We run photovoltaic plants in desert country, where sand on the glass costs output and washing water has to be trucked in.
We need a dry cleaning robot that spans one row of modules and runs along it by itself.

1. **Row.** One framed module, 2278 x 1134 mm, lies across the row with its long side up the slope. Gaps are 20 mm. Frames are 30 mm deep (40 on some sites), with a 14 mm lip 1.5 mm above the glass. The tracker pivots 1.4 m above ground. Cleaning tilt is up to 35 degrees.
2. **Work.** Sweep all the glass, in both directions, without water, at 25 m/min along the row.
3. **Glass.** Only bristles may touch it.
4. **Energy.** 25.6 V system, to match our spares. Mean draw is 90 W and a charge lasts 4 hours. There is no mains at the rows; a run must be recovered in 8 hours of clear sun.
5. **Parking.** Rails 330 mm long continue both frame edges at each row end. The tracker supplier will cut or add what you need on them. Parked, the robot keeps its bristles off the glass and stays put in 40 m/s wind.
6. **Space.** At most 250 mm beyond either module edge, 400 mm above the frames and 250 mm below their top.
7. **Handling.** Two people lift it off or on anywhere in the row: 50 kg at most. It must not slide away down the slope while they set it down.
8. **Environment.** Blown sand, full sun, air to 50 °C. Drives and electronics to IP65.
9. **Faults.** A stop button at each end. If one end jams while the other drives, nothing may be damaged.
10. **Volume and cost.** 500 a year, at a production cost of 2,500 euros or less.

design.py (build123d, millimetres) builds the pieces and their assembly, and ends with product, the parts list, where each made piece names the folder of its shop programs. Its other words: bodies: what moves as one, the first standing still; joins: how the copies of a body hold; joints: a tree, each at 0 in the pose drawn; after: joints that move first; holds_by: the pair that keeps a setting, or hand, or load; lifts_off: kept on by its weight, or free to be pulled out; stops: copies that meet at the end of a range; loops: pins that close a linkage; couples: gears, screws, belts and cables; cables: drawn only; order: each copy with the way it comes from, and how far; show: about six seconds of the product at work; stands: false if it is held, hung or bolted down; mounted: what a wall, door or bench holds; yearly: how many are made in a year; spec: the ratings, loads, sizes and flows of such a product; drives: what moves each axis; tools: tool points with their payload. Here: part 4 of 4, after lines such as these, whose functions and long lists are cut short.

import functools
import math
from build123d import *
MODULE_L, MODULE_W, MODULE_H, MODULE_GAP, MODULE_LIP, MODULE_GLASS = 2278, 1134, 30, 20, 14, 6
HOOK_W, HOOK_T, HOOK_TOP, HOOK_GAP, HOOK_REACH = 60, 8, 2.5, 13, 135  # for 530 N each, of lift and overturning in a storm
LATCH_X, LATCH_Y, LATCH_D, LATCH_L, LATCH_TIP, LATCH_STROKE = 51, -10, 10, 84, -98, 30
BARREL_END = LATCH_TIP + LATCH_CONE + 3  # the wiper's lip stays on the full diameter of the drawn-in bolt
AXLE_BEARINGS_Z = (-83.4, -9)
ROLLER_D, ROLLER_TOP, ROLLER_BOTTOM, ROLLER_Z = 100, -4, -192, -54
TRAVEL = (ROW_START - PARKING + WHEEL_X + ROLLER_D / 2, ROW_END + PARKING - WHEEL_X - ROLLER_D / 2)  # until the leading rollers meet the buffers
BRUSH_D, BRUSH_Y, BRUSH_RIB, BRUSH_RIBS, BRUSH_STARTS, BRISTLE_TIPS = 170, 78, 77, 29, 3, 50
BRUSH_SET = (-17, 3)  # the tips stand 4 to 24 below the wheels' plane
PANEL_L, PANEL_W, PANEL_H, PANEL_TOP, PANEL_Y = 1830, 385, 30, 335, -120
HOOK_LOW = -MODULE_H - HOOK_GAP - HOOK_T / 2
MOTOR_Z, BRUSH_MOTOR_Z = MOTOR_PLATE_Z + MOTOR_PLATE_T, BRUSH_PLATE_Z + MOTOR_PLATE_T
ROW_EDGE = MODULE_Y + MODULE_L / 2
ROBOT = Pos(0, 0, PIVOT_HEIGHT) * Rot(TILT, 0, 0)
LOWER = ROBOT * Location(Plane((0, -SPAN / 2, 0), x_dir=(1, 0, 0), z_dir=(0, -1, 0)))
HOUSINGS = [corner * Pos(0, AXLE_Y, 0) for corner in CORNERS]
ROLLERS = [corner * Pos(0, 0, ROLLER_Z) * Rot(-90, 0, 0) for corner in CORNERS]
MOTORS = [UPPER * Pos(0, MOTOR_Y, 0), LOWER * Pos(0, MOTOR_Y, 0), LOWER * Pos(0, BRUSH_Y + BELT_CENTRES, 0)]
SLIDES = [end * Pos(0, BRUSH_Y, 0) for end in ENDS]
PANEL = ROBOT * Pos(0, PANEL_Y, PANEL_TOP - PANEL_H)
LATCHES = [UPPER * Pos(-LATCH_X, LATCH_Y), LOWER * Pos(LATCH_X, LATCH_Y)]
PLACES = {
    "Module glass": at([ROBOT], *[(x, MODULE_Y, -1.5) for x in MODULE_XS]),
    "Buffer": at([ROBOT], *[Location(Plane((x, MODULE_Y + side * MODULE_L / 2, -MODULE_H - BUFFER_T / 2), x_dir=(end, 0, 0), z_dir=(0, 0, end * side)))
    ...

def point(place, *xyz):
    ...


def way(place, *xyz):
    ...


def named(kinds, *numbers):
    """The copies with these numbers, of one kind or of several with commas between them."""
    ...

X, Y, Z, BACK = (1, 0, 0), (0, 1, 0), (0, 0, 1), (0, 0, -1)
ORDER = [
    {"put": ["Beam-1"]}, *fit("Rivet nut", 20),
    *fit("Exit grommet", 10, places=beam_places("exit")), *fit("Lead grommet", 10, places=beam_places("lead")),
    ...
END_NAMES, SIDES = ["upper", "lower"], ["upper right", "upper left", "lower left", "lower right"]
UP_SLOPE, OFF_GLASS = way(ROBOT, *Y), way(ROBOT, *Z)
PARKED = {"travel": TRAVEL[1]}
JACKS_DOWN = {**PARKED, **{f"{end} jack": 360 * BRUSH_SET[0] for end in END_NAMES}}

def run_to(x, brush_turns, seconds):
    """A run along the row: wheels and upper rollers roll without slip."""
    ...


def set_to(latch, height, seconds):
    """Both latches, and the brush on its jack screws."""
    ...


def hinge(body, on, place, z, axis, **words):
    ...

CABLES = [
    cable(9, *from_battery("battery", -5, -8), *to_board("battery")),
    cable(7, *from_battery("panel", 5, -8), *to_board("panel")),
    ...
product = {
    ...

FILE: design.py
    "joints": [
        # The robot only rests on its four tyres and leans on its upper rollers; the hooks catch it after 13 of lift, and after 2 where it parks.
        {"name": "travel", "type": "slide", "on": "row", "moves": "frame", "at": point(ROBOT, 0, ROW_EDGE, 0), "axis": list(X), "range": list(TRAVEL), "lifts_off": True},
        *[hinge(f"{end} drive", "frame", motor, MOTOR_Z, UP_SLOPE) for end, motor in zip(END_NAMES, MOTORS)],
        *[hinge(f"{side} wheel", "frame", housing, AXLE_BEARINGS_Z[0] / 2, UP_SLOPE) for side, housing in zip(SIDES, HOUSINGS)],
        *[hinge(f"{side} roller", "frame", roller, ROLLER_BOTTOM / 2, OFF_GLASS) for side, roller in zip(SIDES, ROLLERS)],
        {"name": "brush height", "type": "slide", "on": "frame", "moves": "drive slide", "at": point(SLIDES[1], 0, 0, 0), "axis": OFF_GLASS, "range": list(BRUSH_SET),
         "after": JACKS_DOWN, "holds_by": ["Brush bearing housing-2", "Lower plate-1"]},
        {"name": "idle height", "type": "slide", "on": "frame", "moves": "idle slide", "at": point(SLIDES[0], 0, 0, 0), "axis": OFF_GLASS, "range": list(BRUSH_SET),
         "after": JACKS_DOWN, "holds_by": ["Brush bearing housing-1", "Upper plate-1"]},
        hinge("brush drive", "drive slide", MOTORS[2], BRUSH_MOTOR_Z, UP_SLOPE),
        hinge("brush", "drive slide", SLIDES[1], -7, UP_SLOPE),
        *[{"name": f"{end} jack", "type": "screw", "on": "frame", "moves": f"{end} jack", "at": point(place, 0, 0, 0), "axis": OFF_GLASS, "pitch": 1,
           "range": [360 * z for z in BRUSH_SET], "after": {"brush height": BRUSH_SET[1]}} for end, place in zip(END_NAMES, PLACES["Jack screw"])],
        *[{"name": f"{end} latch", "type": "slide", "on": "frame", "moves": f"{end} latch", "at": point(place, 0, 0, BARREL_END / 2), "axis": way(place, *BACK),
           "range": [0, LATCH_STROKE], "after": PARKED} for end, place in zip(END_NAMES, LATCHES)],
    ],
    # Each end of the brush is set by itself, in its self-aligning bearing; here both move as one
    "loops": [{"between": ["brush", "idle slide"], "at": point(SLIDES[0], 0, 0, -7), "axis": UP_SLOPE}],
    "stops": [*[{"joint": "travel", "at": TRAVEL[k % 2], "between": [f"Roller sleeve-{n}", f"Buffer pad-{k + 1}"]} for k, n in enumerate((2, 1, 3, 4))],
              *[{"joint": f"{end} latch", "at": z, "between": named("Latch rod, Latch actuator", k)} for k, end in enumerate(END_NAMES, 1) for z in (0, LATCH_STROKE)],
              *[{"joint": "brush height", "at": end, "between": ["Slide bolt-3", "Lower plate-1"]} for end in BRUSH_SET]],
    "couples": [
        *[{"follows": f"{side} wheel", "drive": f"{side[:5]} drive", "between": [f"Sprocket-{k + 1}", f"Sprocket-{5 + k // 2}"], "belt": f"Chain-{1 + k // 2}"}
          for k, side in enumerate(SIDES)],
        {"follows": "brush", "drive": "brush drive", "between": ["Pulley-1", "Pulley-2"], "belt": "Belt-1"},
    ],
    "drives": [
        *[{"joint": f"{end} drive", "by": named("Travel motor, Travel motor shaft", k), "rated": 4.2, "peak": 8.4, "speed": 450} for k, end in enumerate(END_NAMES, 1)],
        {"joint": "brush drive", "by": named("Brush motor, Brush motor shaft"), "rated": 2.5, "peak": 5, "speed": 1800},
        *[{"joint": f"{end} latch", "by": named("Latch actuator, Latch rod", k), "rated": 60, "peak": 90, "speed": 10} for k, end in enumerate(END_NAMES, 1)],
    ],
    "tools": [{"on": "Brush core-1", "at": point(ROBOT, 0, 0, BRUSH_Y), "payload_kg": 0}],
    # Rails:  battery 25.6 V -> the isolator's first pole -> battery cable (2 x 2.5 mm2) -> J1 -> 20 A fuse F1
    #         panel 17 V, 7 A -> the isolator's second pole -> panel cable (2 x 1.5 mm2) -> J2 -> shunt -> step-up charger, 28.8 V, held to 4 A by that shunt
    #         drives 25.6 V, 10 A rated and 20 A at peak, through relay K1, which closes once their capacitors are precharged;
    #         their voltage is measured, and the robot does not start if it stays up with K1 open
    #         5 V, 1 A from a step-down converter;  3.3 V, 0.3 A from a linear regulator
    # Motors: each has three half-bridges, three Hall inputs and a thermistor, which derates it from 80 C; cables 6 x 0.5 mm2 + 6 x 0.14 mm2; no brakes, no fan
    #         upper travel 60 W, 5.5 A at peak -> J3;  lower travel likewise -> J4, through the beam;  brush 100 W, 9 A at peak -> J5, through the beam
    #         the controller holds each travel motor to 8 N m, for the guide rollers and ribs, and the brush motor to 4, for the belt
    #         both latch actuators, 0.2 A each, on one H-bridge, each with a "drawn in" and a "thrown" switch: upper -> J10;  lower -> terminal block
    # Inputs: two stop buttons (NC, in series with each other, the coil of K1 and the precharge): upper -> J9;  lower -> terminal block
    #         start button and both skew sensors -> terminal block -> signal cable (12 x 0.25 mm2) -> J6
    #         row-end sensors -> J7 and J8: the robot runs only while the leading one has an echo from the frame's side. After 25 without one it brakes,
    #         creeps on until both travel motors' currents show the buffers, and latches; if it meets none, it halts
    #         it counts as latched only while both bolts report "thrown". If one doesn't within 5 s, both are drawn in, and the robot backs off
    #         and docks again; after three misses it stays at the buffers and sends an alarm
    #         antenna -> coaxial lead -> J11;  the inclinometer is on the board
    "cables": CABLES,
    "order": ORDER,
    "show": [run_to(PARKED["travel"], -19, 3.9), set_to(LATCH_STROKE, -10, 3), set_to(0, 0, 3), run_to(1000, -10, 1.8)],
    "stands": False,
    "mounted": ["Module row-1"],
    "spec": {"grams": 42000, "volts": 25.6, "watts": 90, "ip": 65, "run_hours": 4,
             "loads": [{"on": "Hook-2", "newtons": 530, "way": way(ROBOT, *BACK), "at": point(LOWER, 0, HOOK_LOW, 15 - HOOK_REACH)},  # lift and overturning at 40 m/s
                       {"on": "Roller pin-3", "newtons": 250, "way": UP_SLOPE, "at": point(ROLLERS[2], 0, 0, ROLLER_BOTTOM)},  # a hand
                       {"on": "Roller pin-1", "newtons": 930, "way": UP_SLOPE, "at": point(ROLLERS[0], 0, 0, -MODULE_H / 2)},  # one end held, the other driving
                       {"on": "Latch barrel-2", "newtons": 320, "way": list(X), "at": point(LATCHES[1], 0, 0, BARREL_END)},  # wind at 40 m/s
                       {"on": "Panel frame-1", "newtons": 840, "way": OFF_GLASS, "at": point(PANEL, 0, 0, PANEL_H)}]},  # wind at 40 m/s
}
